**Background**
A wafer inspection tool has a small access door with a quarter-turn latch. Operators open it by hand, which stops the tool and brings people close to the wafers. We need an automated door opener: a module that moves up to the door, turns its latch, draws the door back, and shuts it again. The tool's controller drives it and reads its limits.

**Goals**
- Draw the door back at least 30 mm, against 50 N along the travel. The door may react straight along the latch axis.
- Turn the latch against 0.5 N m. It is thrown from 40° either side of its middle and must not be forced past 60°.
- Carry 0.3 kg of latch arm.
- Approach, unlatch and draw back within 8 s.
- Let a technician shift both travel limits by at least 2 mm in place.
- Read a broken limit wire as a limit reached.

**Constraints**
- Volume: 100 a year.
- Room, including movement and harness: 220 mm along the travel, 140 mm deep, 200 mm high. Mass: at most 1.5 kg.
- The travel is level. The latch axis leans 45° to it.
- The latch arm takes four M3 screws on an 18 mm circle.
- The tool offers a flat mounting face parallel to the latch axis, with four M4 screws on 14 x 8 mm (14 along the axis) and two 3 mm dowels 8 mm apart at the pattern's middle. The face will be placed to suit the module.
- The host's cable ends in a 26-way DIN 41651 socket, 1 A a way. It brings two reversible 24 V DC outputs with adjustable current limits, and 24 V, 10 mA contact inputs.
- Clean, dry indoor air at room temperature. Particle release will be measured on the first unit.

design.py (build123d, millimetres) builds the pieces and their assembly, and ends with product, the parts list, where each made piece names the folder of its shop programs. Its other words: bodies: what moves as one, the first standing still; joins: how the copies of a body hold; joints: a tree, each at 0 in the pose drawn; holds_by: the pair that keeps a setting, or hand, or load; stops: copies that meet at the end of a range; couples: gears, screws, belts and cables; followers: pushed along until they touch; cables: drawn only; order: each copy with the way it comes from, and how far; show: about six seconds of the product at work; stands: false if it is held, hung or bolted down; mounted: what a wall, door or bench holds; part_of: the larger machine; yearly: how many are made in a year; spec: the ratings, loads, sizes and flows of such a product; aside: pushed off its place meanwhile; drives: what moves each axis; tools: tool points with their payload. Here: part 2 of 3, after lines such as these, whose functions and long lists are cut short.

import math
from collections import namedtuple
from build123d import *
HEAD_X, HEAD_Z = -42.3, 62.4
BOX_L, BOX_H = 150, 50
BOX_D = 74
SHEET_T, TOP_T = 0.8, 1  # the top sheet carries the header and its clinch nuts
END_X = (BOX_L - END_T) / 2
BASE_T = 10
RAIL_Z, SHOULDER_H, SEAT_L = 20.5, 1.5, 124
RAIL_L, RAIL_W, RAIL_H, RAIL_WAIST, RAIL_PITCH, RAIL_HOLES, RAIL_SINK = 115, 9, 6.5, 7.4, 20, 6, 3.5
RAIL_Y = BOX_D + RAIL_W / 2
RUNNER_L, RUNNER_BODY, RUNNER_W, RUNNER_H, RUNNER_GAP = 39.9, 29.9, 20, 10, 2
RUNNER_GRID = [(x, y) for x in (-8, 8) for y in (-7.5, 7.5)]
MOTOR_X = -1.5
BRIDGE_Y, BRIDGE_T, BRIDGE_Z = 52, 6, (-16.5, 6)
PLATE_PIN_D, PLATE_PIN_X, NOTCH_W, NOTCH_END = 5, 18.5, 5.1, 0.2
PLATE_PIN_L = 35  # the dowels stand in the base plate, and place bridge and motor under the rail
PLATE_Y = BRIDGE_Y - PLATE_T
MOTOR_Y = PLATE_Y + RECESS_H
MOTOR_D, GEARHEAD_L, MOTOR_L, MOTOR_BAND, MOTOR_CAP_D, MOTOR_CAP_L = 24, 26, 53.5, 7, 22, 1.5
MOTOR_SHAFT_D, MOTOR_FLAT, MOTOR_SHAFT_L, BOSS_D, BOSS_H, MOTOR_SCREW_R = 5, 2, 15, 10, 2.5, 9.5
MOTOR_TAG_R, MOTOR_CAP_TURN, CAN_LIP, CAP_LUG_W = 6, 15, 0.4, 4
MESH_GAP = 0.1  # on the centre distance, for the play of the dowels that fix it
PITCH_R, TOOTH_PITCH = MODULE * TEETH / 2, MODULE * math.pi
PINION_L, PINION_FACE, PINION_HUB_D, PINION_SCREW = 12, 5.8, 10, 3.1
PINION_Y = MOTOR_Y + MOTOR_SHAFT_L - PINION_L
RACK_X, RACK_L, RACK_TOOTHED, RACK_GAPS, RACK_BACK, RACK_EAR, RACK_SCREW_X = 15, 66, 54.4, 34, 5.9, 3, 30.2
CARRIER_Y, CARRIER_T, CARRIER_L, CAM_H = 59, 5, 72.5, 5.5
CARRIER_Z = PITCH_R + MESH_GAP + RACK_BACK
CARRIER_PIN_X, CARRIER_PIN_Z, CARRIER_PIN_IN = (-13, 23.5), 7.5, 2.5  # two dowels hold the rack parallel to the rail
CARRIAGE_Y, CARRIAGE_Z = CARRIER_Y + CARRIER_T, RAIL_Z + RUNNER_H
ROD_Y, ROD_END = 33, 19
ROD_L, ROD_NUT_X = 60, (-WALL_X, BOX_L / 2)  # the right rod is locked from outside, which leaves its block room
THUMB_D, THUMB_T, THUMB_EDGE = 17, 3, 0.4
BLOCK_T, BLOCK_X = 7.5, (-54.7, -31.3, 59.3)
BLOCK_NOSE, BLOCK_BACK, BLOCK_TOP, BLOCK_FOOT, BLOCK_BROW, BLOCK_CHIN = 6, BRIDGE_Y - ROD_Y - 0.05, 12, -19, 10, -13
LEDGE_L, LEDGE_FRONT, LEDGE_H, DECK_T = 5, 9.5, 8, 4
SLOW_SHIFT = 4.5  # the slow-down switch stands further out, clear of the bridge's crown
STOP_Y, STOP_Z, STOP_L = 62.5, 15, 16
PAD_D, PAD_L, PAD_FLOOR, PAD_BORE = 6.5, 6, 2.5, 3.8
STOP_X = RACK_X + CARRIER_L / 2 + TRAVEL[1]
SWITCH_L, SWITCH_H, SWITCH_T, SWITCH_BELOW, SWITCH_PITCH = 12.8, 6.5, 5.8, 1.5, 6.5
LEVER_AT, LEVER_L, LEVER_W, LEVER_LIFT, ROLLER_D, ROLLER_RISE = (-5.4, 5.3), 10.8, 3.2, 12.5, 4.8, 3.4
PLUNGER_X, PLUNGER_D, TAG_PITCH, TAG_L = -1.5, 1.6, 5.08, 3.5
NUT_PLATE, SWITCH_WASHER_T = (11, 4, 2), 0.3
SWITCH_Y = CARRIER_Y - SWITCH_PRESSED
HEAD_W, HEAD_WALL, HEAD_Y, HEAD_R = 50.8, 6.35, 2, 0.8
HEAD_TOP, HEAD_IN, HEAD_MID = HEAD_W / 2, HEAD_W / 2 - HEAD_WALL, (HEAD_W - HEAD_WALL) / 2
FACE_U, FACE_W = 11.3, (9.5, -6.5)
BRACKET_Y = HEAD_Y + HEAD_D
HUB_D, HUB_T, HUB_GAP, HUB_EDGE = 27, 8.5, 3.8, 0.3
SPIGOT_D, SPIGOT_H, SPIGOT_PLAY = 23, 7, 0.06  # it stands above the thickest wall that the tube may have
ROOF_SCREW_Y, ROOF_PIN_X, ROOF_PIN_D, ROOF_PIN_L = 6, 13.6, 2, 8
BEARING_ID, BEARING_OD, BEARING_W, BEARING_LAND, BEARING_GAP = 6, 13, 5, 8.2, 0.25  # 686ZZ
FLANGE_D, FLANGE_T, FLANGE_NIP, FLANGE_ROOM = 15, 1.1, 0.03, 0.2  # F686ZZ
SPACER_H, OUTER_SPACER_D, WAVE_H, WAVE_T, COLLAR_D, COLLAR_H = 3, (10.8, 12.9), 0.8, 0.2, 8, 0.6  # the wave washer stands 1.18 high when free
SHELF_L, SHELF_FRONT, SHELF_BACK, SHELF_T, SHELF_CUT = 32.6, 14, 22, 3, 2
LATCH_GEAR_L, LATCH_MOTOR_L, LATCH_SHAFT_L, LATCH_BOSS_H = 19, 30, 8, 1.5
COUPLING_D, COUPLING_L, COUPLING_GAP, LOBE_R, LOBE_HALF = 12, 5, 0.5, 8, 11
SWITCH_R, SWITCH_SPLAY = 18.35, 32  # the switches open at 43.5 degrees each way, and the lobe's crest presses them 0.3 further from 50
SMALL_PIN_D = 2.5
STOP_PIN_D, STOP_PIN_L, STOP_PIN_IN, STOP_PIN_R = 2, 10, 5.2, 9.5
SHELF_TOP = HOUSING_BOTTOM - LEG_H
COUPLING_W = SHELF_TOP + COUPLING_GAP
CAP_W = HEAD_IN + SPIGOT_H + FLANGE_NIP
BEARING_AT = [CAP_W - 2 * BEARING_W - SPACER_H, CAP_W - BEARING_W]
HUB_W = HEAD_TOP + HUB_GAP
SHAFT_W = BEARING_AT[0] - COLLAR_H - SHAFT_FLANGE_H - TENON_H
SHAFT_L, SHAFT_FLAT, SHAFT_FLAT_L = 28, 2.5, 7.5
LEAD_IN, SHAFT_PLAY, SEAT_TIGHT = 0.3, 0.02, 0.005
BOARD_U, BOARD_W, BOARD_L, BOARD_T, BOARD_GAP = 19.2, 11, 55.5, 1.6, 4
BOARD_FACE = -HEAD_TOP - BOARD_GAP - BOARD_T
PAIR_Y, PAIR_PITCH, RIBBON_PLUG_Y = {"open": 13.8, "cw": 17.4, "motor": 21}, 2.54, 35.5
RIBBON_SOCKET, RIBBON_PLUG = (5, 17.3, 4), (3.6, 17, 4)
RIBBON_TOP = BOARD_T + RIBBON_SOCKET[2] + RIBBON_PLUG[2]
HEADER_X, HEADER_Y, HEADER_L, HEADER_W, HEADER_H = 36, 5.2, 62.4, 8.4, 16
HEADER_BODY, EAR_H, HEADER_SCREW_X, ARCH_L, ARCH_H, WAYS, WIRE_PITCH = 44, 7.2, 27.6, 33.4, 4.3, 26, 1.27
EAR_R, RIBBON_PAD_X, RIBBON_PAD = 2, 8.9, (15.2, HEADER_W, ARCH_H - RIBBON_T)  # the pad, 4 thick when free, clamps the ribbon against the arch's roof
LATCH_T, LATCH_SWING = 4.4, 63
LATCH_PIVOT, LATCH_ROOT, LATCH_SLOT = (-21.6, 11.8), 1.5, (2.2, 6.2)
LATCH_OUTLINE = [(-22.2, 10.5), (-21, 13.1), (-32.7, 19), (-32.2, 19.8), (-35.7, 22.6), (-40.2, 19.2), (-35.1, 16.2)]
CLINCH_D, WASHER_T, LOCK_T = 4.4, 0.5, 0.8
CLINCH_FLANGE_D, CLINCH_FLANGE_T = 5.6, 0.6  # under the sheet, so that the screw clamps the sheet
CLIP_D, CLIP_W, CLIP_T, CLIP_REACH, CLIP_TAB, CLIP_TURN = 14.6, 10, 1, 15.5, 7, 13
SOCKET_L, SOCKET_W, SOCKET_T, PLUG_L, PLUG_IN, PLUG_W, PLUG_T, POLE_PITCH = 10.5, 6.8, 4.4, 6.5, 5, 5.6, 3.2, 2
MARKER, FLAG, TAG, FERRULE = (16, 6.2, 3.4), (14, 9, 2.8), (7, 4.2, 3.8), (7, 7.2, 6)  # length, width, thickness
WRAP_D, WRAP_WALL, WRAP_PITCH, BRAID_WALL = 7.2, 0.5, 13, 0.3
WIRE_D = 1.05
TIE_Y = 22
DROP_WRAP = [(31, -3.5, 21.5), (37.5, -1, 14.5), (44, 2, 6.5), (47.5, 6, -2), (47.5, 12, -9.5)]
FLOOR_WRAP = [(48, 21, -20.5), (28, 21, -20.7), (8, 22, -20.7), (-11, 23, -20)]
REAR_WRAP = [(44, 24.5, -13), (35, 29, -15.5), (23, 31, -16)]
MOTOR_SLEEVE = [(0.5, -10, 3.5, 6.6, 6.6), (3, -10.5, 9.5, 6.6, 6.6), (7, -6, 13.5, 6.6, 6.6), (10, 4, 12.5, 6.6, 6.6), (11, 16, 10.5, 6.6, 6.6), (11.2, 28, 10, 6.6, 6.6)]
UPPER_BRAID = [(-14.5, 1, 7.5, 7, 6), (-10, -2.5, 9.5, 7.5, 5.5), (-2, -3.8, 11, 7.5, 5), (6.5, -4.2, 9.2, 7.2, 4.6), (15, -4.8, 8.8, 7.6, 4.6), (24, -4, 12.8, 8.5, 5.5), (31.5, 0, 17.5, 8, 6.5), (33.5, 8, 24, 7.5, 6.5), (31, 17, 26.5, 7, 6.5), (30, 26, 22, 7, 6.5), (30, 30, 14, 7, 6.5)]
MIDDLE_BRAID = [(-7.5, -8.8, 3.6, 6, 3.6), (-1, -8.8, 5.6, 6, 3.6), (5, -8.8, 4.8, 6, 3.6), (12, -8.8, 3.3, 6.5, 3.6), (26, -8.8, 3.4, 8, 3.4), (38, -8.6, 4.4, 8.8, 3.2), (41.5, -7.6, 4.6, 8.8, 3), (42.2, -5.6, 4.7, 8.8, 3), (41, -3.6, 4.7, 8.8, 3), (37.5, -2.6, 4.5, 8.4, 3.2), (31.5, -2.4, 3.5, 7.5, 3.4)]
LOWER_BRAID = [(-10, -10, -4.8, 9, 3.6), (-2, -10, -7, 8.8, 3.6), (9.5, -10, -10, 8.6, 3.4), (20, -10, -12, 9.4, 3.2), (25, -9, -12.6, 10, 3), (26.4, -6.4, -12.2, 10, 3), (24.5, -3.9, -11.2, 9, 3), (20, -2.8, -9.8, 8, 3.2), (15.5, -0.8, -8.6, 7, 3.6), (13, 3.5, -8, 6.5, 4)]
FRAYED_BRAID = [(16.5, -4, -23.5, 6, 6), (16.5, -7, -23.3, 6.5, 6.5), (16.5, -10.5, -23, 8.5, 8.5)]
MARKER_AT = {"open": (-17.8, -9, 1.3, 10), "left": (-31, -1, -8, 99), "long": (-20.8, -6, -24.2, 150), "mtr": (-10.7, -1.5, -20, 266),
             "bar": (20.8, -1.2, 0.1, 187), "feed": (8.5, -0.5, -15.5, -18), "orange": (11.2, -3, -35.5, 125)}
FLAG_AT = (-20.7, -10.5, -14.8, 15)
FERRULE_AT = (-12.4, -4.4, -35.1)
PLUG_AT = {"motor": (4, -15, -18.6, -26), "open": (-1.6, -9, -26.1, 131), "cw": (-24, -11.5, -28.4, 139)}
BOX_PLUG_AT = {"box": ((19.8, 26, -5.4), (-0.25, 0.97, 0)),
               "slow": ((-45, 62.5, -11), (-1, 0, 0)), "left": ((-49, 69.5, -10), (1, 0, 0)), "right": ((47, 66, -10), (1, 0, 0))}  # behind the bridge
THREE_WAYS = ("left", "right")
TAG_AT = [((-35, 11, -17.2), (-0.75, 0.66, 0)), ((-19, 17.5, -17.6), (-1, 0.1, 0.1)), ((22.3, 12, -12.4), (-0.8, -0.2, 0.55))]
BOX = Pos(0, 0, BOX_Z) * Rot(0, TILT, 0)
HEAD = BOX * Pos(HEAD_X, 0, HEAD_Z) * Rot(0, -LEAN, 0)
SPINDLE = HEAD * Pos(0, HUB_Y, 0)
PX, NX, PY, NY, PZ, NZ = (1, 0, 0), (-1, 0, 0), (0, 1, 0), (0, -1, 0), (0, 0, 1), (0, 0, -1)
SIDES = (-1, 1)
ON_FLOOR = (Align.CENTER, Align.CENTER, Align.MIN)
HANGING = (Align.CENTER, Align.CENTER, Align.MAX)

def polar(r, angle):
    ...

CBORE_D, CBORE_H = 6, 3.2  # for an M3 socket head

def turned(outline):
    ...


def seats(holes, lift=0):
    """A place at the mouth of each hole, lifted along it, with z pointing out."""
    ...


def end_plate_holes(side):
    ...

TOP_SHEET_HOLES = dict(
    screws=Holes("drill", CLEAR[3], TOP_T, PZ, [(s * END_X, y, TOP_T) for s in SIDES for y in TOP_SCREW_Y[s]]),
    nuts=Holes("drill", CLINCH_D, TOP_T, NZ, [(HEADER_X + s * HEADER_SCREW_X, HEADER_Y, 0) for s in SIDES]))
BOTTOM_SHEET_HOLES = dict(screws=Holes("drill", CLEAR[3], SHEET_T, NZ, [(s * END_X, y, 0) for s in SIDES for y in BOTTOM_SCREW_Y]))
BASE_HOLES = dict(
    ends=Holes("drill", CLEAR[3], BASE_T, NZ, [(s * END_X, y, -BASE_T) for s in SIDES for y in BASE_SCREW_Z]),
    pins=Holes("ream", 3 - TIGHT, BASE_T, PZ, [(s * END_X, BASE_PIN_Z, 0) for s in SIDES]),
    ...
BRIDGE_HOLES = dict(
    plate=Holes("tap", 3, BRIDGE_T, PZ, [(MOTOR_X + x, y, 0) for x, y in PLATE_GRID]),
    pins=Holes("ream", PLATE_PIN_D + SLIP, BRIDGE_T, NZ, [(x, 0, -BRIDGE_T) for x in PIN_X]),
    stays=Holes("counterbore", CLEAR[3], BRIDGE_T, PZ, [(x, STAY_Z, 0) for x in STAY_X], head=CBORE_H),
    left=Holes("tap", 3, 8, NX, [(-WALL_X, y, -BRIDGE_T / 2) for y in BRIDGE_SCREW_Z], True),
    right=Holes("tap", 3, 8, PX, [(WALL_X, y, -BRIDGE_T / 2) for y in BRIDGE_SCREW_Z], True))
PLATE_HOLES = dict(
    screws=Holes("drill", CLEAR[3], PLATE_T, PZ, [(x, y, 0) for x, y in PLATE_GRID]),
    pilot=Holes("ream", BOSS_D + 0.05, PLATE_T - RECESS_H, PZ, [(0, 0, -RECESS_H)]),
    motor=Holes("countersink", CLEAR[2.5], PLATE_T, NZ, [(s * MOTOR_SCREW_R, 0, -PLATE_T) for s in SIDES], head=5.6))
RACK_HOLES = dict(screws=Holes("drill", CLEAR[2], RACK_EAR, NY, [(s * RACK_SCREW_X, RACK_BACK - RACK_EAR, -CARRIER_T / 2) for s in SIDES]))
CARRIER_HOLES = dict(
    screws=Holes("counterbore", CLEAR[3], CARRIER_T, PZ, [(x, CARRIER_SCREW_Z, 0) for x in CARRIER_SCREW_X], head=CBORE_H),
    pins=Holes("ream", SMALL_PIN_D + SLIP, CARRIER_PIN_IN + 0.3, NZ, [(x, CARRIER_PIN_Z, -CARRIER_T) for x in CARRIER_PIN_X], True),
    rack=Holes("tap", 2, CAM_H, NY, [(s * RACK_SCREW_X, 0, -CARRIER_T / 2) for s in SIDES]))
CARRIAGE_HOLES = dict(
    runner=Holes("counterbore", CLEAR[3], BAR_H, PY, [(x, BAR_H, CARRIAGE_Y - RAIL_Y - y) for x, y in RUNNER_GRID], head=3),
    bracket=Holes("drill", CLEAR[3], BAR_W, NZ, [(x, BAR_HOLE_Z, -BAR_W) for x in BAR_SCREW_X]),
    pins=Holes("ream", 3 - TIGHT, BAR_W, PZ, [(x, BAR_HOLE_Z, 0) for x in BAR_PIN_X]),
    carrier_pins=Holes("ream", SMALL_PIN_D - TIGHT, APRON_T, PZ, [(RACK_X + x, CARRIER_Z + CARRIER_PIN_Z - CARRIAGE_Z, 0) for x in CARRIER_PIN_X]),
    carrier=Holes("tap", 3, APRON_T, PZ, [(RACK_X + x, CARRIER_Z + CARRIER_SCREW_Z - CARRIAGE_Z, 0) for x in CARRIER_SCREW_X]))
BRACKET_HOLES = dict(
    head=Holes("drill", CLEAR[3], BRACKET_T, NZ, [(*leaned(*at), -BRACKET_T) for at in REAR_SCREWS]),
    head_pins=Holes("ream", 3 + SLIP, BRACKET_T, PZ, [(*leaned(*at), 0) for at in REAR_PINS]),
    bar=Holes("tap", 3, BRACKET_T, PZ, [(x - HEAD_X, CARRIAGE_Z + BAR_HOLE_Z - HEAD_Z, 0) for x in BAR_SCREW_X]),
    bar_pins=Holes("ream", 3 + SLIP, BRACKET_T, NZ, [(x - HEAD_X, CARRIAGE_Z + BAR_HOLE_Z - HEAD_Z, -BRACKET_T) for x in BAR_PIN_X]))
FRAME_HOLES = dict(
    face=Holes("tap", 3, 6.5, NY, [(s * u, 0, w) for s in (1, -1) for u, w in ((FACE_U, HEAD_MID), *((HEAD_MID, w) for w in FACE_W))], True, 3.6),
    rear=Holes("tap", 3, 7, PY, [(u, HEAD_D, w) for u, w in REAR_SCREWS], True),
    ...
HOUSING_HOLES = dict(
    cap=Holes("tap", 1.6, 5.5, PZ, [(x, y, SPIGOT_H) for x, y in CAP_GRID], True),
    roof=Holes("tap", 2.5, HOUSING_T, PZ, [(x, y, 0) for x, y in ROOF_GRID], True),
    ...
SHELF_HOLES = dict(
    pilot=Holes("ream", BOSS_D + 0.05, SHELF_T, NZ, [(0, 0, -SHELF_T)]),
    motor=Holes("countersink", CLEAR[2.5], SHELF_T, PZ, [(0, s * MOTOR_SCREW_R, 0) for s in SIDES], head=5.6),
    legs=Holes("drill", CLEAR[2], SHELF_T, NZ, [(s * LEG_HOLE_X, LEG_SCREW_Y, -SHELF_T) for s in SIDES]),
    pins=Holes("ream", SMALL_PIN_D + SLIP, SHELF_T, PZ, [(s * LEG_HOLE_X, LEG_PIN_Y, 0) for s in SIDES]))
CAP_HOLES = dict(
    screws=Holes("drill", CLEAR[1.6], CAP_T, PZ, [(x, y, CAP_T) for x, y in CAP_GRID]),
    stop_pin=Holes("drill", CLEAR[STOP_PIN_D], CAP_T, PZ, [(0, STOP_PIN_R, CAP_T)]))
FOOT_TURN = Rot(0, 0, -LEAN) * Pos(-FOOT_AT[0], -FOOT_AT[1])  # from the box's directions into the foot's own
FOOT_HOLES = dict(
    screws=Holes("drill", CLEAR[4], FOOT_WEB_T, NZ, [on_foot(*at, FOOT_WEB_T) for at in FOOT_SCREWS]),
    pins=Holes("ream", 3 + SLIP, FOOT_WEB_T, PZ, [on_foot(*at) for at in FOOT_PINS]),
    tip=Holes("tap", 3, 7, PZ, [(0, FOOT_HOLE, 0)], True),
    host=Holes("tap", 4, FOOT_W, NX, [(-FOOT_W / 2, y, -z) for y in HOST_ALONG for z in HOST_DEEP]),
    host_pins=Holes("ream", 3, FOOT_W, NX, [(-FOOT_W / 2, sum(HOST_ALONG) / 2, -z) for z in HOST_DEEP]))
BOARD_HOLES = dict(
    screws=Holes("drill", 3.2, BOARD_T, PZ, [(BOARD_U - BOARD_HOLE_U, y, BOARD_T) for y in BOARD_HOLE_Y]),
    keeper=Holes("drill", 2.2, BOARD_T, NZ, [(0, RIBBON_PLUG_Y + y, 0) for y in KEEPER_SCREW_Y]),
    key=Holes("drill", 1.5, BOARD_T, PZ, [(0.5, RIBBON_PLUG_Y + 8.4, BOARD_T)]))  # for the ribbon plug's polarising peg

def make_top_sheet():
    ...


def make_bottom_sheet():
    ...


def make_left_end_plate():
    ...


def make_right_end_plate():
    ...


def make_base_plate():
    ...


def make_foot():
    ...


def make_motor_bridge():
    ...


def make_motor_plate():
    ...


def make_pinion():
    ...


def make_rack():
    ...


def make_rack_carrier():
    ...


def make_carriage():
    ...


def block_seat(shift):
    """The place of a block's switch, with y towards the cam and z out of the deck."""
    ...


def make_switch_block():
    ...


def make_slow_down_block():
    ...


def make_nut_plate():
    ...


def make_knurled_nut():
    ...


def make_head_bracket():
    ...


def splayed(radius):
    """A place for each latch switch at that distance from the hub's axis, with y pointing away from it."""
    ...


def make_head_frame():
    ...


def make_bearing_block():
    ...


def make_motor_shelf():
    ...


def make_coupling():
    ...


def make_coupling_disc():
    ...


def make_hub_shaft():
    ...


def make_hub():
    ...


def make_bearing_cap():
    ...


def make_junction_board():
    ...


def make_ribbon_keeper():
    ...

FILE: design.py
# ---------------------------------------------------------------- bought pieces: fasteners and bearings

SOCKET_HEAD = {1.6: (3, 1.5), 2: (3.8, 1.5), 3: (5.5, 2.5), 4: (7, 3)}  # across the head and the key


def shank(d, length, top=0):
    return [(d / 2, top), (d / 2, 0.12 * d - length), (0.38 * d, -length), (0, -length)]


def keyed(outline, key, top, deep):
    """A turned screw with a hexagon socket."""
    with BuildPart() as screw:
        add(turned(outline))
        with BuildSketch(Plane.XY.offset(top)):
            RegularPolygon(key / 2, 6, major_radius=False)
        extrude(amount=-deep, mode=Mode.SUBTRACT)
    return screw.part


def make_socket_screw(d, length):
    head, key = SOCKET_HEAD[d]
    return keyed([(0, d), (0.45 * head, d), (head / 2, 0.9 * d), (head / 2, 0), *shank(d, length)], key, d, 0.55 * d)


def make_sunk_screw(d, length):
    return keyed([(0, 0), (1.12 * d, 0), *shank(d, length, -0.62 * d)], 0.65 * d, 0, 0.44 * d)


def make_button_screw(d, length):
    return keyed([(0, 0.55 * d), (0.38 * d, 0.55 * d), (0.7 * d, 0.4 * d), (0.94 * d, 0.1 * d), (0.94 * d, 0), *shank(d, length)], 0.6 * d, 0.55 * d, 0.33 * d)


def make_set_screw(d, length):
    return keyed([(0, 0), *shank(d, length)], d / 2, 0, min(0.4 * length, 0.7 * d))


def make_pan_screw():
    with BuildPart() as screw:
        add(turned([(0, 2.4), (1.6, 2.4), (2.4, 1.9), (2.8, 1.1), (2.8, 0), *shank(3, 6)]))
        with Locations((0, 0, 2.4)):
            Box(3, 0.7, 2.6, mode=Mode.SUBTRACT)
            Box(0.7, 3, 2.6, mode=Mode.SUBTRACT)
    return screw.part


def make_nut(d, flats, high):
    with BuildPart() as nut:
        with BuildSketch():
            RegularPolygon(flats / 2, 6, major_radius=False)
        extrude(amount=high)
        add(turned([(d / 2, 0), (flats / 2, 0), (0.6 * flats, 0.4), (0.6 * flats, high - 0.4), (flats / 2, high), (d / 2, high)]), mode=Mode.INTERSECT)
    return nut.part


def make_ring(bore, outside, high):
    with BuildPart() as ring:
        Cylinder(outside / 2, high, align=ON_FLOOR)
        Hole(bore / 2)
    return ring.part


def make_lock_washer():
    with BuildPart() as washer:
        add(make_ring(3.1, 6.2, LOCK_T))
        with Locations(Location((0, -2, LOCK_T / 2), (0, 15, 0))):
            Box(0.3, 3, 2 * LOCK_T, mode=Mode.SUBTRACT)
    return washer.part


def make_dowel(d, length):
    with BuildPart() as pin:
        Cylinder(d / 2, length, align=ON_FLOOR)
        chamfer(pin.edges().filter_by(GeomType.CIRCLE), d / 10)
    return pin.part


def make_rod():
    return turned([(0, 0), *shank(3, ROD_L)])


def make_clinch_nut():
    collar, flange = CLINCH_D / 2 + 0.04, CLINCH_FLANGE_D / 2
    return turned([(1.5, -TOP_T), (collar, -TOP_T), (collar, 0), (flange, 0), (flange, CLINCH_FLANGE_T), (2, CLINCH_FLANGE_T), (2, 1.9), (1.5, 1.9)])


def make_flanged_outer_ring():
    bore, r, under = BEARING_LAND / 2 + BEARING_GAP, BEARING_OD / 2, BEARING_W - FLANGE_T
    return turned([(bore, 0), (r, 0), (r, under), (FLANGE_D / 2, under), (FLANGE_D / 2, BEARING_W), (bore, BEARING_W)])


def make_stop_pad():
    with BuildPart() as pad:
        Cylinder(PAD_D / 2, PAD_L, align=ON_FLOOR)
        fillet(pad.edges().group_by(Axis.Z)[0], 0.6)
        with Locations((0, 0, PAD_FLOOR)):
            Cylinder(PAD_BORE / 2, PAD_L, align=ON_FLOOR, mode=Mode.SUBTRACT)
    return pad.part


def make_wave_washer():
    rise = (WAVE_H - WAVE_T) / 2
    rim = lambda r: Edge.make_spline([(*polar(r, 10 * k), rise + rise * math.cos(math.radians(30 * k))) for k in range(36)], periodic=True)
    with BuildPart() as washer:
        extrude(Face.make_surface_from_curves(rim(5), rim(6.3)), amount=WAVE_T, dir=PZ)
    return washer.part


def rail_bar(length, play):
    w, n, h = RAIL_W / 2 + play, RAIL_WAIST / 2 + play, RAIL_H
    half = [(w, -play), (w, h * 0.45), (n, h * 0.58), (n, h * 0.68), (w, h * 0.8), (w, h * 0.95 + play), (w - h * 0.05, h + play)]
    with BuildPart() as bar:
        with BuildSketch(Plane.YZ):
            Polygon(*half, *[(-y, z) for y, z in reversed(half)], align=None)
        extrude(amount=length / 2, both=True)
    return bar.part


def make_rail():
    with BuildPart() as rail:
        add(rail_bar(RAIL_L, 0))
        with Locations((0, 0, RAIL_H)):
            with GridLocations(RAIL_PITCH, 1, RAIL_HOLES, 1):
                CounterBoreHole(3.5 / 2, CBORE_D / 2, RAIL_SINK)
    return rail.part


def make_rail_block():
    with BuildPart() as block:
        with Locations((0, 0, RUNNER_GAP)):
            Box(RUNNER_BODY, RUNNER_W, RUNNER_H - RUNNER_GAP, align=ON_FLOOR)
            Box(RUNNER_L, RUNNER_W - 0.6, RUNNER_H - RUNNER_GAP - 0.4, align=ON_FLOOR)  # end caps with wipers
        add(rail_bar(RUNNER_L, 0.15), mode=Mode.SUBTRACT)
        with Locations(*[(x, y, RUNNER_H) for x, y in RUNNER_GRID]):
            Cylinder(3 / 2, 3, align=HANGING, mode=Mode.SUBTRACT)
    return block.part


# ---------------------------------------------------------------- bought pieces: motors and switches

def gearhead(length, boss_h):
    with BuildPart() as head:
        Cylinder(MOTOR_D / 2, length, align=HANGING)
        chamfer(head.edges().filter_by(GeomType.CIRCLE), 0.4)
        Cylinder(BOSS_D / 2, boss_h, align=ON_FLOOR)
        Cylinder(MOTOR_SHAFT_D / 2 + 0.05, 10, mode=Mode.SUBTRACT)
        with PolarLocations(MOTOR_SCREW_R, 2):
            Cylinder(2.5 / 2, 4.5, align=HANGING, mode=Mode.SUBTRACT)
    return head.part


def motor_shaft(length, flat_l):
    with BuildPart() as shaft:
        with Locations((0, 0, length)):
            Cylinder((MOTOR_SHAFT_D - SHAFT_PLAY) / 2, length + 5, align=HANGING)
        chamfer(shaft.edges().group_by(Axis.Z)[-1], 0.4)
        with Locations((MOTOR_FLAT, 0, length)):
            Box(MOTOR_SHAFT_D, MOTOR_SHAFT_D, flat_l, align=(Align.MIN, Align.CENTER, Align.MAX), mode=Mode.SUBTRACT)
    return shaft.part


END_CAP = Location((0, 0, -MOTOR_L - MOTOR_CAP_L), (0, 0, MOTOR_CAP_TURN))


def make_traverse_gearhead():
    return gearhead(GEARHEAD_L, BOSS_H)


def make_traverse_motor():
    with BuildPart() as motor:
        with Locations((0, 0, -GEARHEAD_L)):
            Cylinder(MOTOR_D / 2, MOTOR_L - GEARHEAD_L - MOTOR_BAND, align=HANGING)
            Cylinder(MOTOR_CAP_D / 2, MOTOR_L - GEARHEAD_L + MOTOR_CAP_L, align=HANGING)  # the end cap
        with Locations(END_CAP):
            Box(MOTOR_CAP_D + 2 * CAN_LIP, CAP_LUG_W, MOTOR_CAP_L, align=ON_FLOOR)  # two lugs key the cap in the can
            Cylinder(2.5, 0.4, align=HANGING)  # rear bearing
            with PolarLocations(MOTOR_TAG_R, 2):
                Box(1.8, 0.5, 1.5, align=HANGING)  # terminals
            with PolarLocations(MOTOR_CAP_D / 2 + CAN_LIP, 2):
                Box(4.5, CAP_LUG_W - 1, 0.8, align=(Align.MAX, Align.CENTER, Align.MAX))  # the terminals' covers
    return motor.part


def make_traverse_motor_rim():
    with BuildPart() as rim:
        with Locations((0, 0, -MOTOR_L)):
            Cylinder(MOTOR_D / 2 + 0.2, MOTOR_BAND, align=ON_FLOOR)
        fillet(rim.edges().group_by(Axis.Z)[0], 0.6)
        with Locations(END_CAP):
            Cylinder(MOTOR_CAP_D / 2 + CAN_LIP, MOTOR_CAP_L, align=ON_FLOOR)  # the can's edge
            Box(MOTOR_D, CAP_LUG_W, MOTOR_CAP_L, align=ON_FLOOR, mode=Mode.SUBTRACT)
        Hole(MOTOR_CAP_D / 2, 2 * MOTOR_L)
    return rim.part


def make_traverse_motor_shaft():
    return motor_shaft(MOTOR_SHAFT_L, PINION_L)


def make_latch_gearmotor():
    with BuildPart() as motor:
        add(gearhead(LATCH_GEAR_L, LATCH_BOSS_H))
        with Locations((0, 0, -LATCH_GEAR_L)):
            Cylinder(MOTOR_D / 2 - 0.2, LATCH_MOTOR_L - LATCH_GEAR_L, align=HANGING)
        fillet(motor.edges().group_by(Axis.Z)[0], 0.8)
        with Locations((0, 0, -LATCH_MOTOR_L)):
            with PolarLocations(MOTOR_TAG_R, 2):
                Box(1.8, 0.5, 1.5, align=HANGING)  # terminals
    return motor.part


def make_latch_motor_shaft():
    return motor_shaft(LATCH_SHAFT_L, LATCH_SHAFT_L - LATCH_BOSS_H - 1)


def make_switch_case():
    top = SWITCH_H - SWITCH_BELOW
    with BuildPart() as case:
        with Locations((0, top - SWITCH_H / 2)):
            Box(SWITCH_L, SWITCH_H, SWITCH_T, align=ON_FLOOR)
        chamfer(case.edges().filter_by(Axis.Z), 0.4)
        with GridLocations(SWITCH_PITCH, 1, 2, 1):
            Cylinder(1, SWITCH_T, align=ON_FLOOR, mode=Mode.SUBTRACT)
        with Locations((PLUNGER_X, top - 1.4, SWITCH_T / 2)):
            Box(PLUNGER_D + 0.9, 2.8, PLUNGER_D + 0.1, mode=Mode.SUBTRACT)  # the plunger's guide
        with Locations((*LEVER_AT, SWITCH_T / 2)):
            Cylinder(0.65, LEVER_W + 0.2, mode=Mode.SUBTRACT)  # groove for the lever's hinge
    return case.part


def make_switch_lever():
    under = (PLUNGER_X - LEVER_AT[0]) * math.tan(math.radians(LEVER_LIFT)) + LEVER_AT[1] - 0.1
    foot = SWITCH_H - SWITCH_BELOW - 1
    with BuildPart() as lever:
        with Locations(Location((*LEVER_AT, SWITCH_T / 2), (0, 0, LEVER_LIFT))):
            Cylinder(0.6, LEVER_W)
            with Locations((LEVER_L / 2, 0)):
                Box(LEVER_L, 0.3, LEVER_W)
            with Locations(*[(LEVER_L, ROLLER_RISE / 2 + 0.3, s * (LEVER_W / 2 - 0.15)) for s in SIDES]):
                Box(2, ROLLER_RISE + 0.9, 0.3)
            with Locations((LEVER_L, ROLLER_RISE)):
                Cylinder(ROLLER_D / 2, LEVER_W - 0.6)
                Cylinder(0.6, LEVER_W + 0.4)
        with Locations(Location((PLUNGER_X, (under + foot) / 2, SWITCH_T / 2), (90, 0, 0))):
            Cylinder(PLUNGER_D / 2, under - foot)
    return lever.part


def make_switch_terminals():
    with BuildPart() as tags:
        with Locations(*[(k * TAG_PITCH, -SWITCH_BELOW - TAG_L / 2, SWITCH_T / 2) for k in (-1, 0, 1)]):
            Box(0.5, TAG_L, 1.2)
    return tags.part


# ---------------------------------------------------------------- bought pieces: the harness

def make_header():
    mouth = (WAYS + 4.5) * WIRE_PITCH
    with BuildPart() as header:
        Box(HEADER_L, HEADER_W, EAR_H, align=ON_FLOOR)
        fillet(header.edges().filter_by(Axis.Z), EAR_R)
        Box(HEADER_BODY, HEADER_W, HEADER_H, align=ON_FLOOR)
        Box(ARCH_L, HEADER_W, ARCH_H, align=ON_FLOOR, mode=Mode.SUBTRACT)  # the wires leave here
        with Locations((0, 0, HEADER_H)):
            Box(mouth, HEADER_W - 2, 9, align=HANGING, mode=Mode.SUBTRACT)  # takes a DIN 41651 socket, 26 ways
            with GridLocations(HEADER_BODY, 1, 2, 1):
                Box(2 * LATCH_SLOT[0], LATCH_T + 0.2, LATCH_SLOT[1], align=HANGING, mode=Mode.SUBTRACT)
            with Locations((0, HEADER_W / 2)):
                Box(4.2, 3, 7, align=HANGING, mode=Mode.SUBTRACT)  # keyway
        with Locations((0, 0, HEADER_H - 9)):
            with GridLocations(2 * WIRE_PITCH, 2 * WIRE_PITCH, WAYS // 2, 2):
                Box(0.64, 0.64, 6, align=ON_FLOOR)
        with GridLocations(2 * HEADER_SCREW_X, 1, 2, 1):
            Hole(3.2 / 2)
    return header.part


def make_header_latch():
    with BuildPart() as latch:
        with BuildSketch(Plane.XZ) as side:
            Polygon(*LATCH_OUTLINE, align=None)
            fillet([side.vertices().sort_by_distance(at)[0] for at in LATCH_OUTLINE[4:6]], 0.6)
            with Locations(LATCH_PIVOT):
                Circle(LATCH_ROOT)
        extrude(amount=LATCH_T / 2, both=True)
    return latch.part


def connector_half(size):
    with BuildPart() as half:
        Box(*size, align=ON_FLOOR)
        chamfer(half.edges().group_by(Axis.Z)[-1], 0.4)
    return half.part


def make_ribbon_socket():
    return connector_half(RIBBON_SOCKET)


def make_ribbon_plug():
    return connector_half(RIBBON_PLUG)


def make_ribbon_pad():
    with BuildPart() as pad:
        Box(*RIBBON_PAD, align=ON_FLOOR)
    return pad.part


def make_inline_socket(ways):
    """Its mouth is at the origin and looks along x."""
    back, more = (Align.MAX, Align.CENTER, Align.CENTER), (ways - 2) * POLE_PITCH
    with BuildPart() as socket:
        Box(SOCKET_L, SOCKET_W + more, SOCKET_T, align=back)
        with Locations((-SOCKET_L / 10, 0)):
            Box(SOCKET_L / 2, SOCKET_W + more + 2.4, SOCKET_T - 1.2, align=back)  # latch ribs
        for s in SIDES:
            with Locations((-SOCKET_L / 2, s * (SOCKET_W + more) / 2, SOCKET_T / 2)):
                Box(SOCKET_L, 1, 0.6, mode=Mode.SUBTRACT)  # the raised panel's edges
            with Locations((-0.4 * SOCKET_L, s * (SOCKET_W + more) / 2, SOCKET_T / 2)):
                Cylinder(0.9, 1.8, mode=Mode.SUBTRACT)  # notches
        Box(PLUG_IN, PLUG_W + more, PLUG_T, align=back, mode=Mode.SUBTRACT)
        with Locations((-SOCKET_L, 0)):
            with GridLocations(1, POLE_PITCH, 1, ways):
                Box(3, 1.5, 1.8, mode=Mode.SUBTRACT)
    return socket.part


def make_inline_plug(ways):
    with BuildPart() as plug:
        with Locations((-PLUG_IN, 0)):
            Box(PLUG_IN + PLUG_L, PLUG_W + (ways - 2) * POLE_PITCH, PLUG_T, align=(Align.MIN, Align.CENTER, Align.CENTER))
        with GridLocations(1, POLE_PITCH, 1, ways):
            with Locations((2, 0, PLUG_T / 2)):
                Box(2, 1.3, 1.6, mode=Mode.SUBTRACT)  # windows of the crimp contacts
            with Locations((1.7, 0, PLUG_T / 2 - 0.5)):
                Box(1.4, 0.6, 0.6)  # their lances
            with Locations((PLUG_L, 0)):
                Box(3, 1.5, 1.8, mode=Mode.SUBTRACT)
    return plug.part


def make_marker(length, width, thick):
    with BuildPart() as marker:
        with BuildSketch(Plane.YZ):
            SlotOverall(width, thick)
            SlotOverall(width - 0.5, thick - 0.5, mode=Mode.SUBTRACT)
        extrude(amount=length / 2, both=True)
    return marker.part


def make_p_clip():
    r, b = (CLIP_D + CLIP_T) / 2, 1 + CLIP_T / 2
    middle, upper, end = r + CLIP_T / 2, 1.5 * CLIP_T + 0.02, CLIP_REACH + CLIP_TAB
    fall = math.degrees(math.asin((middle - upper - b) / (r + b)))
    bend = polar(r + b, fall)[0]
    with BuildPart() as clip:
        with BuildLine(Plane.XZ) as path:
            Line((end, CLIP_T / 2), (0, CLIP_T / 2))
            CenterArc((0, middle), r, -90, -270 - fall)
            CenterArc((bend, upper + b), b, 180 - fall, 90 + fall)
            Line((bend, upper), (end, upper))
        with BuildSketch(Plane(origin=(end, 0, CLIP_T / 2), x_dir=PY, z_dir=NX)):
            Rectangle(CLIP_W, CLIP_T)
        sweep(path=path.line)
        with Locations((CLIP_REACH, 0)):
            Cylinder(3.6 / 2, 6, mode=Mode.SUBTRACT)
        fillet(clip.edges().filter_by(Axis.Z).group_by(Axis.X)[-1], 0.4 * CLIP_W)
    return clip.part


def make_cable_tie():
    """It straps the motor's sleeve to the can."""
    x, _, z, d, _ = MOTOR_SLEEVE[-1]
    rounds = lambda more: [*Circle(MOTOR_D / 2 + more).edges(), *(Pos(x - MOTOR_X, z) * Circle(d / 2 + 0.2 + more)).edges()]
    outer, inner = make_hull(rounds(0.9)), make_hull(rounds(0.02))
    with BuildPart() as tie:
        extrude(outer - inner, amount=1.25, both=True)
        with Locations(Location((4.2, 15.6), (0, 0, 10))):
            Box(5.4, 4.4, 4.7)
        fillet(tie.edges().filter_by(Axis.Z).group_by(Axis.Y)[-1], 1)
    return tie.part


def stations(rows, step):
    """Planes square to a smooth line through the rows, about a step apart and closer where the rows are close, each with the sizes there; their x turns as little as it can."""
    line = Edge.make_spline([r[:3] for r in rows])
    marks = [line.param_at_point(r[:3]) if 0 < k < len(rows) - 1 else float(k > 0) for k, r in enumerate(rows)]
    out, across = [], Vector(PZ)
    for a, b, first, last in zip(marks, marks[1:], rows, rows[1:]):
        count = max(2, round((b - a) * line.length / step))
        for f in [k / count for k in range(count + (b == 1))]:
            way = line % (a + (b - a) * f)
            across = (across - way * across.dot(way)).normalized()
            out.append((Plane(line @ (a + (b - a) * f), x_dir=across, z_dir=way), [p + (q - p) * f for p, q in zip(first[3:], last[3:])]))
    return out


def make_sleeve(rows, wall):
    places = stations(rows, 3)
    rings = lambda less: [Wire([at * Edge.make_ellipse((w - less) / 2 + 0.01, (t - less) / 2)]) for at, (w, t) in places]
    outer, inner = rings(0), rings(2 * wall)
    skins = [Solid.make_loft(wires).faces().sort_by(SortBy.AREA)[-1] for wires in (outer, inner)]
    with BuildPart() as sleeve:
        add(Solid(Shell([*skins, *[Face(outer[end], [inner[end]]) for end in (0, -1)]])).fix())
    return sleeve.part


def make_wrap(points):
    line = Edge.make_spline(points)
    turns = round(line.length / WRAP_PITCH)
    with BuildPart() as wrap:
        with BuildSketch(Plane(line @ 0, z_dir=line % 0)):
            Circle(WRAP_D / 2)
            Circle(WRAP_D / 2 - WRAP_WALL, mode=Mode.SUBTRACT)
        sweep(path=line)
        with Locations(*[Plane(line @ t, x_dir=(line % t).cross(Vector(PY)), z_dir=line % t).location * Pos(0, 1.5) * Rot(0, 30, 0) for t in [(k + 0.5) / turns for k in range(turns)]]):
            Box(1.5 * WRAP_D, WRAP_D, 0.35, mode=Mode.SUBTRACT)  # the seam between its turns
    return wrap.part


# ---------------------------------------------------------------- places

def facing(y, x=0, z=0):
    """A plate whose front face looks at the box's open side."""
    return BOX * Pos(x, y, z) * Rot(90, 0, 0)


def edgeways(x, y=0):
    """A plate that stands across the box."""
    return BOX * Pos(x, y, 0) * Plane.YZ.location


def pointing(frame, at, way):
    return frame * Plane(at, z_dir=way).location


def lying(frame, at, way):
    """A fitting whose x points that way, with its broad side to the front or, if it points into the depth, upward."""
    way = Vector(way).normalized()
    broad = Vector(PZ if abs(way.Y) > 0.9 else NY)
    return frame * Plane(at, x_dir=way, z_dir=broad - way * broad.dot(way)).location


def in_head(u, y, w, angle):
    along, up = polar(1, angle)
    return lying(HEAD, (u, y, w), (along, 0, up))


def switch_place(frame, at, roller, lever):
    """A switch on a face that looks up, on whichever of its sides turns the roller that way."""
    up = Vector(roller).cross(Vector(lever))
    return frame * Plane(Vector(at) + Vector(0, 0, SWITCH_T * (up.Z < 0)), x_dir=roller, z_dir=up).location


def screws(place, holes, lift=0):
    return [place * seat for seat in seats(holes, lift)]


def spot(place, x=0, y=0, z=0):
    return (place * Pos(x, y, z)).position


def way_of(place, x, y, z):
    return spot(place, x, y, z) - spot(place)


TOP_SHEET, BOTTOM_SHEET = BOX * Pos(0, 0, BOX_H / 2), BOX * Pos(0, 0, -BOX_H / 2 - SHEET_T)
ENDS = {s: edgeways(s * END_X) for s in SIDES}
BASE, BRIDGE, PLATE = facing(BOX_D), facing(BRIDGE_Y), facing(PLATE_Y, MOTOR_X)
FOOT = facing(BOX_D + BASE_T) * FOOT_TURN.inverse()
RAIL = BOX * Pos(0, RAIL_Y, RAIL_Z)
MOTOR = BOX * Pos(MOTOR_X, MOTOR_Y, 0) * Rot(-90, 0, 0)
PINION = MOTOR * Pos(0, 0, PINION_Y - MOTOR_Y)
RACK, CARRIER, CARRIAGE = facing(CARRIER_Y, RACK_X, PITCH_R + MESH_GAP), facing(CARRIER_Y, RACK_X, CARRIER_Z), facing(CARRIAGE_Y, 0, CARRIAGE_Z)
BRACKET, FRAME = facing(BRACKET_Y, HEAD_X, HEAD_Z), HEAD * Pos(0, HEAD_Y, 0)
HOUSING, SHELF, CAP = SPINDLE * Pos(0, 0, HEAD_IN), SPINDLE * Pos(0, 0, SHELF_TOP), SPINDLE * Pos(0, 0, CAP_W)
LATCH_MOTOR = SHELF * Pos(0, 0, -SHELF_T)
COUPLING, HUB = SPINDLE * Pos(0, 0, COUPLING_W), SPINDLE * Pos(0, 0, HUB_W)
BOARD = HEAD * Pos(BOARD_U, HEAD_Y, BOARD_FACE + BOARD_T) * Rot(0, 180, 0)
KEEPER = BOARD * Pos(0, RIBBON_PLUG_Y, BOARD_T)
HEADER = TOP_SHEET * Pos(HEADER_X, HEADER_Y, TOP_T)
CLIP_SEAT = screws(FRAME, FRAME_HOLES["face"])[0]
CLIP = in_head(FACE_U, HEAD_Y, HEAD_MID, 90 - CLIP_TURN) * Pos(-CLIP_REACH, 0, 0)
BLOCKS, SHIFTS = [edgeways(x, ROD_Y) for x in BLOCK_X], (0, SLOW_SHIFT, 0)

SWITCH_SEATS = [*[(at * block_seat(shift), DECK_T) for at, shift in zip(BLOCKS, SHIFTS)], *[(SHELF * seat, SHELF_T) for seat in splayed(SWITCH_R)]]  # each with the thickness under it
SWITCHES = [*[switch_place(BOX, (x - LEDGE_L / 2 - shift, SWITCH_Y, BLOCK_TOP), roller, PY) for x, shift, roller in zip(BLOCK_X, SHIFTS, (PX, NX, NX))],
            *[switch_place(SHELF, polar(SWITCH_R, 90 - s * SWITCH_SPLAY), (*polar(s, -s * SWITCH_SPLAY), 0), (*polar(-1, 90 - s * SWITCH_SPLAY), 0)) for s in SIDES]]
MARKERS = {name: in_head(*at) for name, at in MARKER_AT.items()}
PLUGS = {**{name: in_head(*at) for name, at in PLUG_AT.items()}, **{name: lying(BOX, *at) for name, at in BOX_PLUG_AT.items()}}
TAGS = [lying(BOX, *at) for at in TAG_AT]
FERRULE_PLACE, FLAG_PLACE = lying(HEAD, FERRULE_AT, PY), in_head(*FLAG_AT)

if __name__ == "__main__":
    m3x6, m3x8, m3x10, m3x12, m3x16, m3x25 = (make_socket_screw(3, length) for length in (6, 8, 10, 12, 16, 25))
    m2x8, m16x6, m16x12, m4x16 = make_socket_screw(2, 8), make_socket_screw(1.6, 6), make_socket_screw(1.6, 12), make_socket_screw(4, 16)
    sunk, button, pan = make_sunk_screw(2.5, 6), make_button_screw(2.5, 12), make_pan_screw()
    nut_m3, clinch = make_nut(3, 5.5, 2.4), make_clinch_nut()
    washer, small_washer, switch_washer = make_ring(3.2, 7, WASHER_T), make_ring(3.2, 6, WASHER_T), make_ring(1.7, 3.5, SWITCH_WASHER_T)
    dowel, short_dowel, plate_dowel = make_dowel(3, 10), make_dowel(SMALL_PIN_D, 6), make_dowel(PLATE_PIN_D, PLATE_PIN_L)
    stay, board_spacer = make_ring(3.2, 6, BOX_D - BRIDGE_Y - BRIDGE_T), make_ring(3.2, 6, BOARD_GAP)
    inner_ring, outer_ring = make_ring(BEARING_ID, BEARING_LAND, BEARING_W), make_ring(BEARING_LAND + 2 * BEARING_GAP, BEARING_OD, BEARING_W)
    block, thumb, rod, pad, stop_screw, set_m3x8 = make_switch_block(), make_knurled_nut(), make_rod(), make_stop_pad(), make_set_screw(4, STOP_L), make_set_screw(3, 8)
    case, lever, terminals, nut_plate = make_switch_case(), make_switch_lever(), make_switch_terminals(), make_nut_plate()
    socket, plug, wide_socket, wide_plug = make_inline_socket(2), make_inline_plug(2), make_inline_socket(3), make_inline_plug(3)
    marker, tag = make_marker(*MARKER), make_marker(*TAG)
    two_ways, three_ways = [at for name, at in PLUGS.items() if name not in THREE_WAYS], [PLUGS[name] for name in THREE_WAYS]
    switch_holes = [seat * Pos(s * SWITCH_PITCH / 2, 0, SWITCH_T) for seat, _ in SWITCH_SEATS for s in SIDES]
    on_lower_bearing = SPINDLE * Pos(0, 0, BEARING_AT[0] + BEARING_W)
    header_seats = [HEADER * Pos(s * HEADER_SCREW_X, 0, EAR_H) for s in SIDES]
    assembly = Compound(children=[
        BASE * make_base_plate(),  # Base plate-1
        TOP_SHEET * make_top_sheet(),  # Top sheet-1
        BOTTOM_SHEET * make_bottom_sheet(),  # Bottom sheet-1
        ENDS[-1] * make_left_end_plate(),  # Left end plate-1
        ENDS[1] * make_right_end_plate(),  # Right end plate-1
        FOOT * make_foot(),  # Foot-1
        *[at * m4x16 for at in screws(FOOT, FOOT_HOLES["screws"])],  # Foot screw
        *[at * m3x16 for at in screws(BASE, BASE_HOLES["ends"])],  # Base screw
        *[at * dowel for at in screws(BASE, BASE_HOLES["pins"], -6) + screws(BASE, BASE_HOLES["foot_pins"], -6)],  # Base dowel
        *[at * pan for at in screws(TOP_SHEET, TOP_SHEET_HOLES["screws"]) + screws(BOTTOM_SHEET, BOTTOM_SHEET_HOLES["screws"])],  # Sheet screw
        RAIL * make_rail(),  # Rail-1
        RAIL * make_rail_block(),  # Rail block-1
        *[at * m3x8 for at in screws(BASE, BASE_HOLES["rail"], RAIL_H - RAIL_SINK)],  # Rail screw
        BRIDGE * make_motor_bridge(),  # Motor bridge-1
        *[at * m3x10 for s in SIDES for at in screws(ENDS[s], end_plate_holes(s)["bridge"], -CBORE_H)],  # Bridge screw
        *[at * stay for at in screws(BASE, BASE_HOLES["stays"])],  # Bridge spacer
        *[at * m3x25 for at in screws(BRIDGE, BRIDGE_HOLES["stays"], -CBORE_H)],  # Spacer screw
        *[at * plate_dowel for at in screws(BASE, BASE_HOLES["bridge_pins"], -BASE_T)],  # Plate dowel
        PLATE * make_motor_plate(),  # Motor plate-1
        *[at * washer for at in screws(PLATE, PLATE_HOLES["screws"])],  # Plate washer
        *[at * m3x8 for at in screws(PLATE, PLATE_HOLES["screws"], WASHER_T)],  # Plate screw
        MOTOR * make_traverse_gearhead(),  # Traverse gearhead-1
        MOTOR * make_traverse_motor(),  # Traverse motor-1
        MOTOR * make_traverse_motor_rim(),  # Traverse motor rim-1
        MOTOR * make_traverse_motor_shaft(),  # Traverse motor shaft-1
        *[at * sunk for at in screws(PLATE, PLATE_HOLES["motor"])],  # Traverse motor screw
        PINION * make_pinion(),  # Pinion-1
        pointing(PINION, (MOTOR_FLAT + 3, 0, PINION_SCREW), PX) * make_set_screw(3, 3),  # Pinion set screw-1
        CARRIAGE * make_carriage(),  # Carriage-1
        *[at * m3x10 for at in screws(CARRIAGE, CARRIAGE_HOLES["runner"], -3)],  # Carriage screw
        *[at * short_dowel for at in screws(CARRIAGE, CARRIAGE_HOLES["carrier_pins"], CARRIER_PIN_IN - 6)],  # Carrier dowel
        CARRIER * make_rack_carrier(),  # Rack carrier-1
        *[at * m3x6 for at in screws(CARRIER, CARRIER_HOLES["screws"], -CBORE_H)],  # Carrier screw
        RACK * make_rack(),  # Rack-1
        *[at * m2x8 for at in screws(RACK, RACK_HOLES["screws"])],  # Rack screw
        *[pointing(BOX, (s * ROD_END, ROD_Y, 0), (-s, 0, 0)) * rod for s in SIDES],  # Rod
        *[pointing(BOX, (x, ROD_Y, 0), PX) * nut_m3 for x in ROD_NUT_X],  # Rod nut
        *[at * block for at in BLOCKS[::2]],  # Switch block
        BLOCKS[1] * make_slow_down_block(),  # Slow-down block-1
        *[at * Pos(0, 0, z) * thumb for at in BLOCKS for z in (-BLOCK_T / 2 - THUMB_T, BLOCK_T / 2)],  # Knurled nut
        *[at * case for at in SWITCHES],  # Switch
        *[at * lever for at in SWITCHES],  # Switch lever
        *[at * terminals for at in SWITCHES],  # Switch terminals
        *[seat * Pos(0, 0, -deck - NUT_PLATE[2]) * nut_plate for seat, deck in SWITCH_SEATS],  # Nut plate
        *[at * switch_washer for at in switch_holes],  # Switch washer
        *[at * Pos(0, 0, SWITCH_WASHER_T) * m16x12 for at in switch_holes[:6]],  # Switch screw
        *[at * Pos(0, 0, SWITCH_WASHER_T) * m16x12 for at in switch_holes[6:]],  # Latch switch screw
        *[pointing(BOX, (s * (STOP_X + PAD_FLOOR + STOP_L), STOP_Y, STOP_Z), (s, 0, 0)) * stop_screw for s in SIDES],  # Traverse stop screw
        *[pointing(BOX, (s * STOP_X, STOP_Y, STOP_Z), (s, 0, 0)) * pad for s in SIDES],  # Stop pad
        BRACKET * make_head_bracket(),  # Head bracket-1
        *[at * m3x16 for at in screws(CARRIAGE, CARRIAGE_HOLES["bracket"], WASHER_T)],  # Bracket screw
        *[at * small_washer for at in screws(CARRIAGE, CARRIAGE_HOLES["bracket"])],  # Bracket washer
        *[at * dowel for at in screws(CARRIAGE, CARRIAGE_HOLES["pins"], -6)],  # Bracket dowel
        FRAME * make_head_frame(),  # Head frame-1
        *[at * m3x12 for at in screws(BRACKET, BRACKET_HOLES["head"])],  # Head screw
        *[at * dowel for at in screws(FRAME, FRAME_HOLES["pins"], -5)],  # Head dowel
        HOUSING * make_bearing_block(),  # Bearing block-1
        *[at * button for at in screws(FRAME, FRAME_HOLES["block"])],  # Block screw
        HOUSING * Pos(ROOF_PIN_X, 0, -ROOF_PIN_L / 2) * make_dowel(ROOF_PIN_D, ROOF_PIN_L),  # Block dowel-1
        SHELF * make_motor_shelf(),  # Motor shelf-1
        *[at * m2x8 for at in screws(SHELF, SHELF_HOLES["legs"])],  # Shelf screw
        *[at * short_dowel for at in screws(HOUSING, HOUSING_HOLES["pins"], -3)],  # Shelf dowel
        LATCH_MOTOR * Rot(0, 0, 90) * make_latch_gearmotor(),  # Latch gearmotor-1
        LATCH_MOTOR * make_latch_motor_shaft(),  # Latch motor shaft-1
        *[at * sunk for at in screws(SHELF, SHELF_HOLES["motor"])],  # Latch motor screw
        COUPLING * make_coupling(),  # Coupling-1
        pointing(COUPLING, (MOTOR_FLAT + 4, 0, COUPLING_L / 2), PX) * make_set_screw(3, 4),  # Motor set screw-1
        COUPLING * Pos(0, 0, COUPLING_L) * make_coupling_disc(),  # Coupling disc-1
        HOUSING * Pos(0, STOP_PIN_R, SPIGOT_H - STOP_PIN_IN) * make_dowel(STOP_PIN_D, STOP_PIN_L),  # Stop pin-1
        SPINDLE * Pos(0, 0, SHAFT_W) * make_hub_shaft(),  # Hub shaft-1
        SPINDLE * Pos(0, 0, BEARING_AT[0]) * inner_ring,  # Bearing inner ring-1
        SPINDLE * Pos(0, 0, BEARING_AT[0]) * outer_ring,  # Bearing outer ring-1
        on_lower_bearing * make_ring(BEARING_ID + 0.1, COLLAR_D, SPACER_H),  # Inner spacer-1
        on_lower_bearing * make_wave_washer(),  # Wave washer-1
        on_lower_bearing * Pos(0, 0, WAVE_H) * make_ring(*OUTER_SPACER_D, SPACER_H - WAVE_H),  # Outer spacer-1
        SPINDLE * Pos(0, 0, BEARING_AT[1]) * inner_ring,  # Flanged bearing inner ring-1
        SPINDLE * Pos(0, 0, BEARING_AT[1]) * make_flanged_outer_ring(),  # Flanged bearing outer ring-1
        CAP * make_bearing_cap(),  # Bearing cap-1
        *[at * m16x6 for at in screws(CAP, CAP_HOLES["screws"])],  # Cap screw
        HUB * make_hub(),  # Hub-1
        pointing(HUB, (0, SHAFT_FLAT + 8, HUB_T / 2), PY) * set_m3x8,  # Hub set screw-1
        BOARD * make_junction_board(),  # Junction board-1
        *[at * board_spacer for at in screws(FRAME, FRAME_HOLES["board"])],  # Board spacer
        *[at * small_washer for at in screws(BOARD, BOARD_HOLES["screws"])],  # Board washer
        *[at * m3x12 for at in screws(BOARD, BOARD_HOLES["screws"], WASHER_T)],  # Board screw
        BOARD * Pos(0, RIBBON_PLUG_Y, BOARD_T) * make_ribbon_socket(),  # Ribbon socket-1
        BOARD * Pos(0, RIBBON_PLUG_Y, RIBBON_TOP - RIBBON_PLUG[2]) * make_ribbon_plug(),  # Ribbon plug-1
        KEEPER * make_ribbon_keeper(),  # Ribbon keeper-1
        *[at * m2x8 for at in screws(BOARD, BOARD_HOLES["keeper"])],  # Keeper screw
        HEADER * Pos(RIBBON_PAD_X, 0, 0) * make_ribbon_pad(),  # Ribbon pad-1
        HEADER * make_header(),  # Header-1
        HEADER * make_header_latch(),  # Header latch-1
        *[at * clinch for at in screws(TOP_SHEET, TOP_SHEET_HOLES["nuts"])],  # Clinch nut
        *[at * small_washer for at in header_seats],  # Header washer
        *[at * Pos(0, 0, WASHER_T) * make_lock_washer() for at in header_seats],  # Header lock washer
        header_seats[0] * Pos(0, 0, WASHER_T + LOCK_T) * m3x16,  # Long header screw-1
        header_seats[1] * Pos(0, 0, WASHER_T + LOCK_T) * m3x12,  # Short header screw-1
        CLIP * make_p_clip(),  # P-clip-1
        CLIP_SEAT * Pos(0, 0, 2 * CLIP_T + 0.02) * washer,  # Clip washer-1
        CLIP_SEAT * Pos(0, 0, 2 * CLIP_T + 0.02 + WASHER_T) * m3x8,  # Clip screw-1
        *[at * socket for at in two_ways],  # Inline socket
        *[at * plug for at in two_ways],  # Inline plug
        *[at * wide_socket for at in three_ways],  # Limit socket
        *[at * wide_plug for at in three_ways],  # Limit plug
        *[at * marker for at in MARKERS.values()],  # Wire marker
        FLAG_PLACE * make_marker(*FLAG),  # Flag marker-1
        FERRULE_PLACE * make_marker(*FERRULE),  # Round marker-1
        *[at * tag for at in TAGS],  # Small marker
        HEAD * make_sleeve(UPPER_BRAID, BRAID_WALL),  # Upper braid-1
        HEAD * make_sleeve(MIDDLE_BRAID, BRAID_WALL),  # Middle braid-1
        HEAD * make_sleeve(LOWER_BRAID, BRAID_WALL),  # Lower braid-1
        HEAD * make_sleeve(FRAYED_BRAID, 1),  # Short braid-1
        BOX * make_sleeve(MOTOR_SLEEVE, 1),  # Motor sleeve-1
        facing(TIE_Y, MOTOR_X) * make_cable_tie(),  # Cable tie-1
        BOX * make_wrap(DROP_WRAP),  # Drop wrap-1
        BOX * make_wrap(FLOOR_WRAP),  # Floor wrap-1
        BOX * make_wrap(REAR_WRAP),  # Rear wrap-1
    ])


# ---------------------------------------------------------------- wiring

def path(frame, *points):
    return [spot(frame, *p) for p in points]


def inside(frame, rows, step=4):
    """The middle line of a sleeve or wrap."""
    return [spot(frame, *at.origin) for at, _ in stations(rows, step)]


def through(place, length):
    return path(place, (-length / 2, 0, 0), (0, 0, 0), (length / 2, 0, 0))


def headings(points):
    steps = [(b - a).normalized() for a, b in zip(points, points[1:])]
    return [steps[0], *[(a + b).normalized() for a, b in zip(steps, steps[1:])], steps[-1]]


def beside(points, across, radius, angle):
    """A strand that keeps its place in a bundle along these points; the angle counts from across."""
    out = []
    for at, way in zip(points, headings(points)):
        across = (across - way * across.dot(way)).normalized()
        a, b = polar(radius, angle)
        out.append(at + across * a + way.cross(across) * b)
    return out


def wire(colour, points, body, d=WIRE_D):
    bodies = [body] * len(points) if isinstance(body, str) else body
    neat = lambda v: [round(c, 3) for c in v]
    return {"d": d, "finish": f"{COLOURS[colour]} plastic", "through": [[b, neat(p), neat(w)] for b, p, w in zip(bodies, points, headings(points))]}


def header_way(way, drops=(0.65, 0.75)):
    """From under the header to its front, so far below the arch's roof."""
    x = (way - (WAYS + 1) / 2) * WIRE_PITCH
    return path(HEADER, (x, 1.3, ARCH_H - drops[0]), (x, -HEADER_W / 2 + 0.5, ARCH_H - drops[1]))


def to_switch(k, tag):
    return path(SWITCHES[k], *[(tag * TAG_PITCH, -SWITCH_BELOW - TAG_L - gap, SWITCH_T / 2) for gap in (1.5, 0)])


def to_pole(name, end, side):
    """Into a pole of an inline connector: its socket (-1) or its plug (1)."""
    back, across = PLUG_L if end > 0 else -SOCKET_L, side * POLE_PITCH / (1 if name in THREE_WAYS else 2)
    return path(PLUGS[name], (back + end, across, 0), (back - end * 1.5, across, 0))


def to_board(name, side):
    return path(BOARD, *[(side * PAIR_PITCH / 2, PAIR_Y[name], z) for z in (-1.2, 0)])


def pair(colours, start, middle, end, body, frame=HEAD):
    """Two wires side by side; start and end give each its own terminal."""
    return [wire(colour, start(s)[::-1] + beside(middle, way_of(frame, 0, 0, 1), s * 0.56, 0) + end(s), body) for s, colour in zip(SIDES, colours)]


COLOURS = dict(white="#e9e4da", grey="#9b9c9e", violet="#8b5fa8", blue="#1f62b8", teal="#1f9a96", green="#35a06a", yellow="#ecc52f",
               orange="#e9712b", red="#c2232c", maroon="#7d2222", black="#232326", ribbon="#b4b6bb", edge="#d0747c")
BOX_WAYS = ("white", "grey", "violet", "blue", "teal", "green", "yellow", "orange", "red", "maroon")  # ways 3 to 12
BUNDLE = [(0.7, 0), (0.7, 120), (0.7, 240), *[(1.9, k * 360 / 7) for k in range(7)]]
# The ribbon's middle line in the box frame, with the way that its width lies
RIBBON_RUN = [((44.6, -1.6, 31.5), (1, 0, 0.1)), ((42.3, -1.9, 37), (1, 0, 0.2)), ((39.8, -1.5, 42.5), (1, 0, 0.1)), ((37, 3, 46), (1, 0.3, 0)), ((32, 12, 46), (1, 0.7, 0)),
              ((25, 22, 45), (0.6, 1, 0)), ((17.5, 28, 48.5), (0.1, 1, 0)), ((12.5, 29, 55.5), PY), ((9.5, 29, 55), PY), ((10, 27, 46), PY), ((10.8, 23.5, 36), (0, 1, -0.25)),
              *[(at, (0, 1, -0.5)) for at in ((6, 20.5, 30.4), (-1.8, 20.3, 30.4), (-6, 20.3, 33.6), (-4.8, 20.8, 37.6), (0.5, 23, 37.8))],
              ((5.3, 30, 41.8), (0, 1, -0.2)), ((8, 35, 46.3), PY), ((6.8, 37.2, 50.2), PY), ((3.7, 37.5, 51.3), PY)]
RIBBON_FIXED = 7
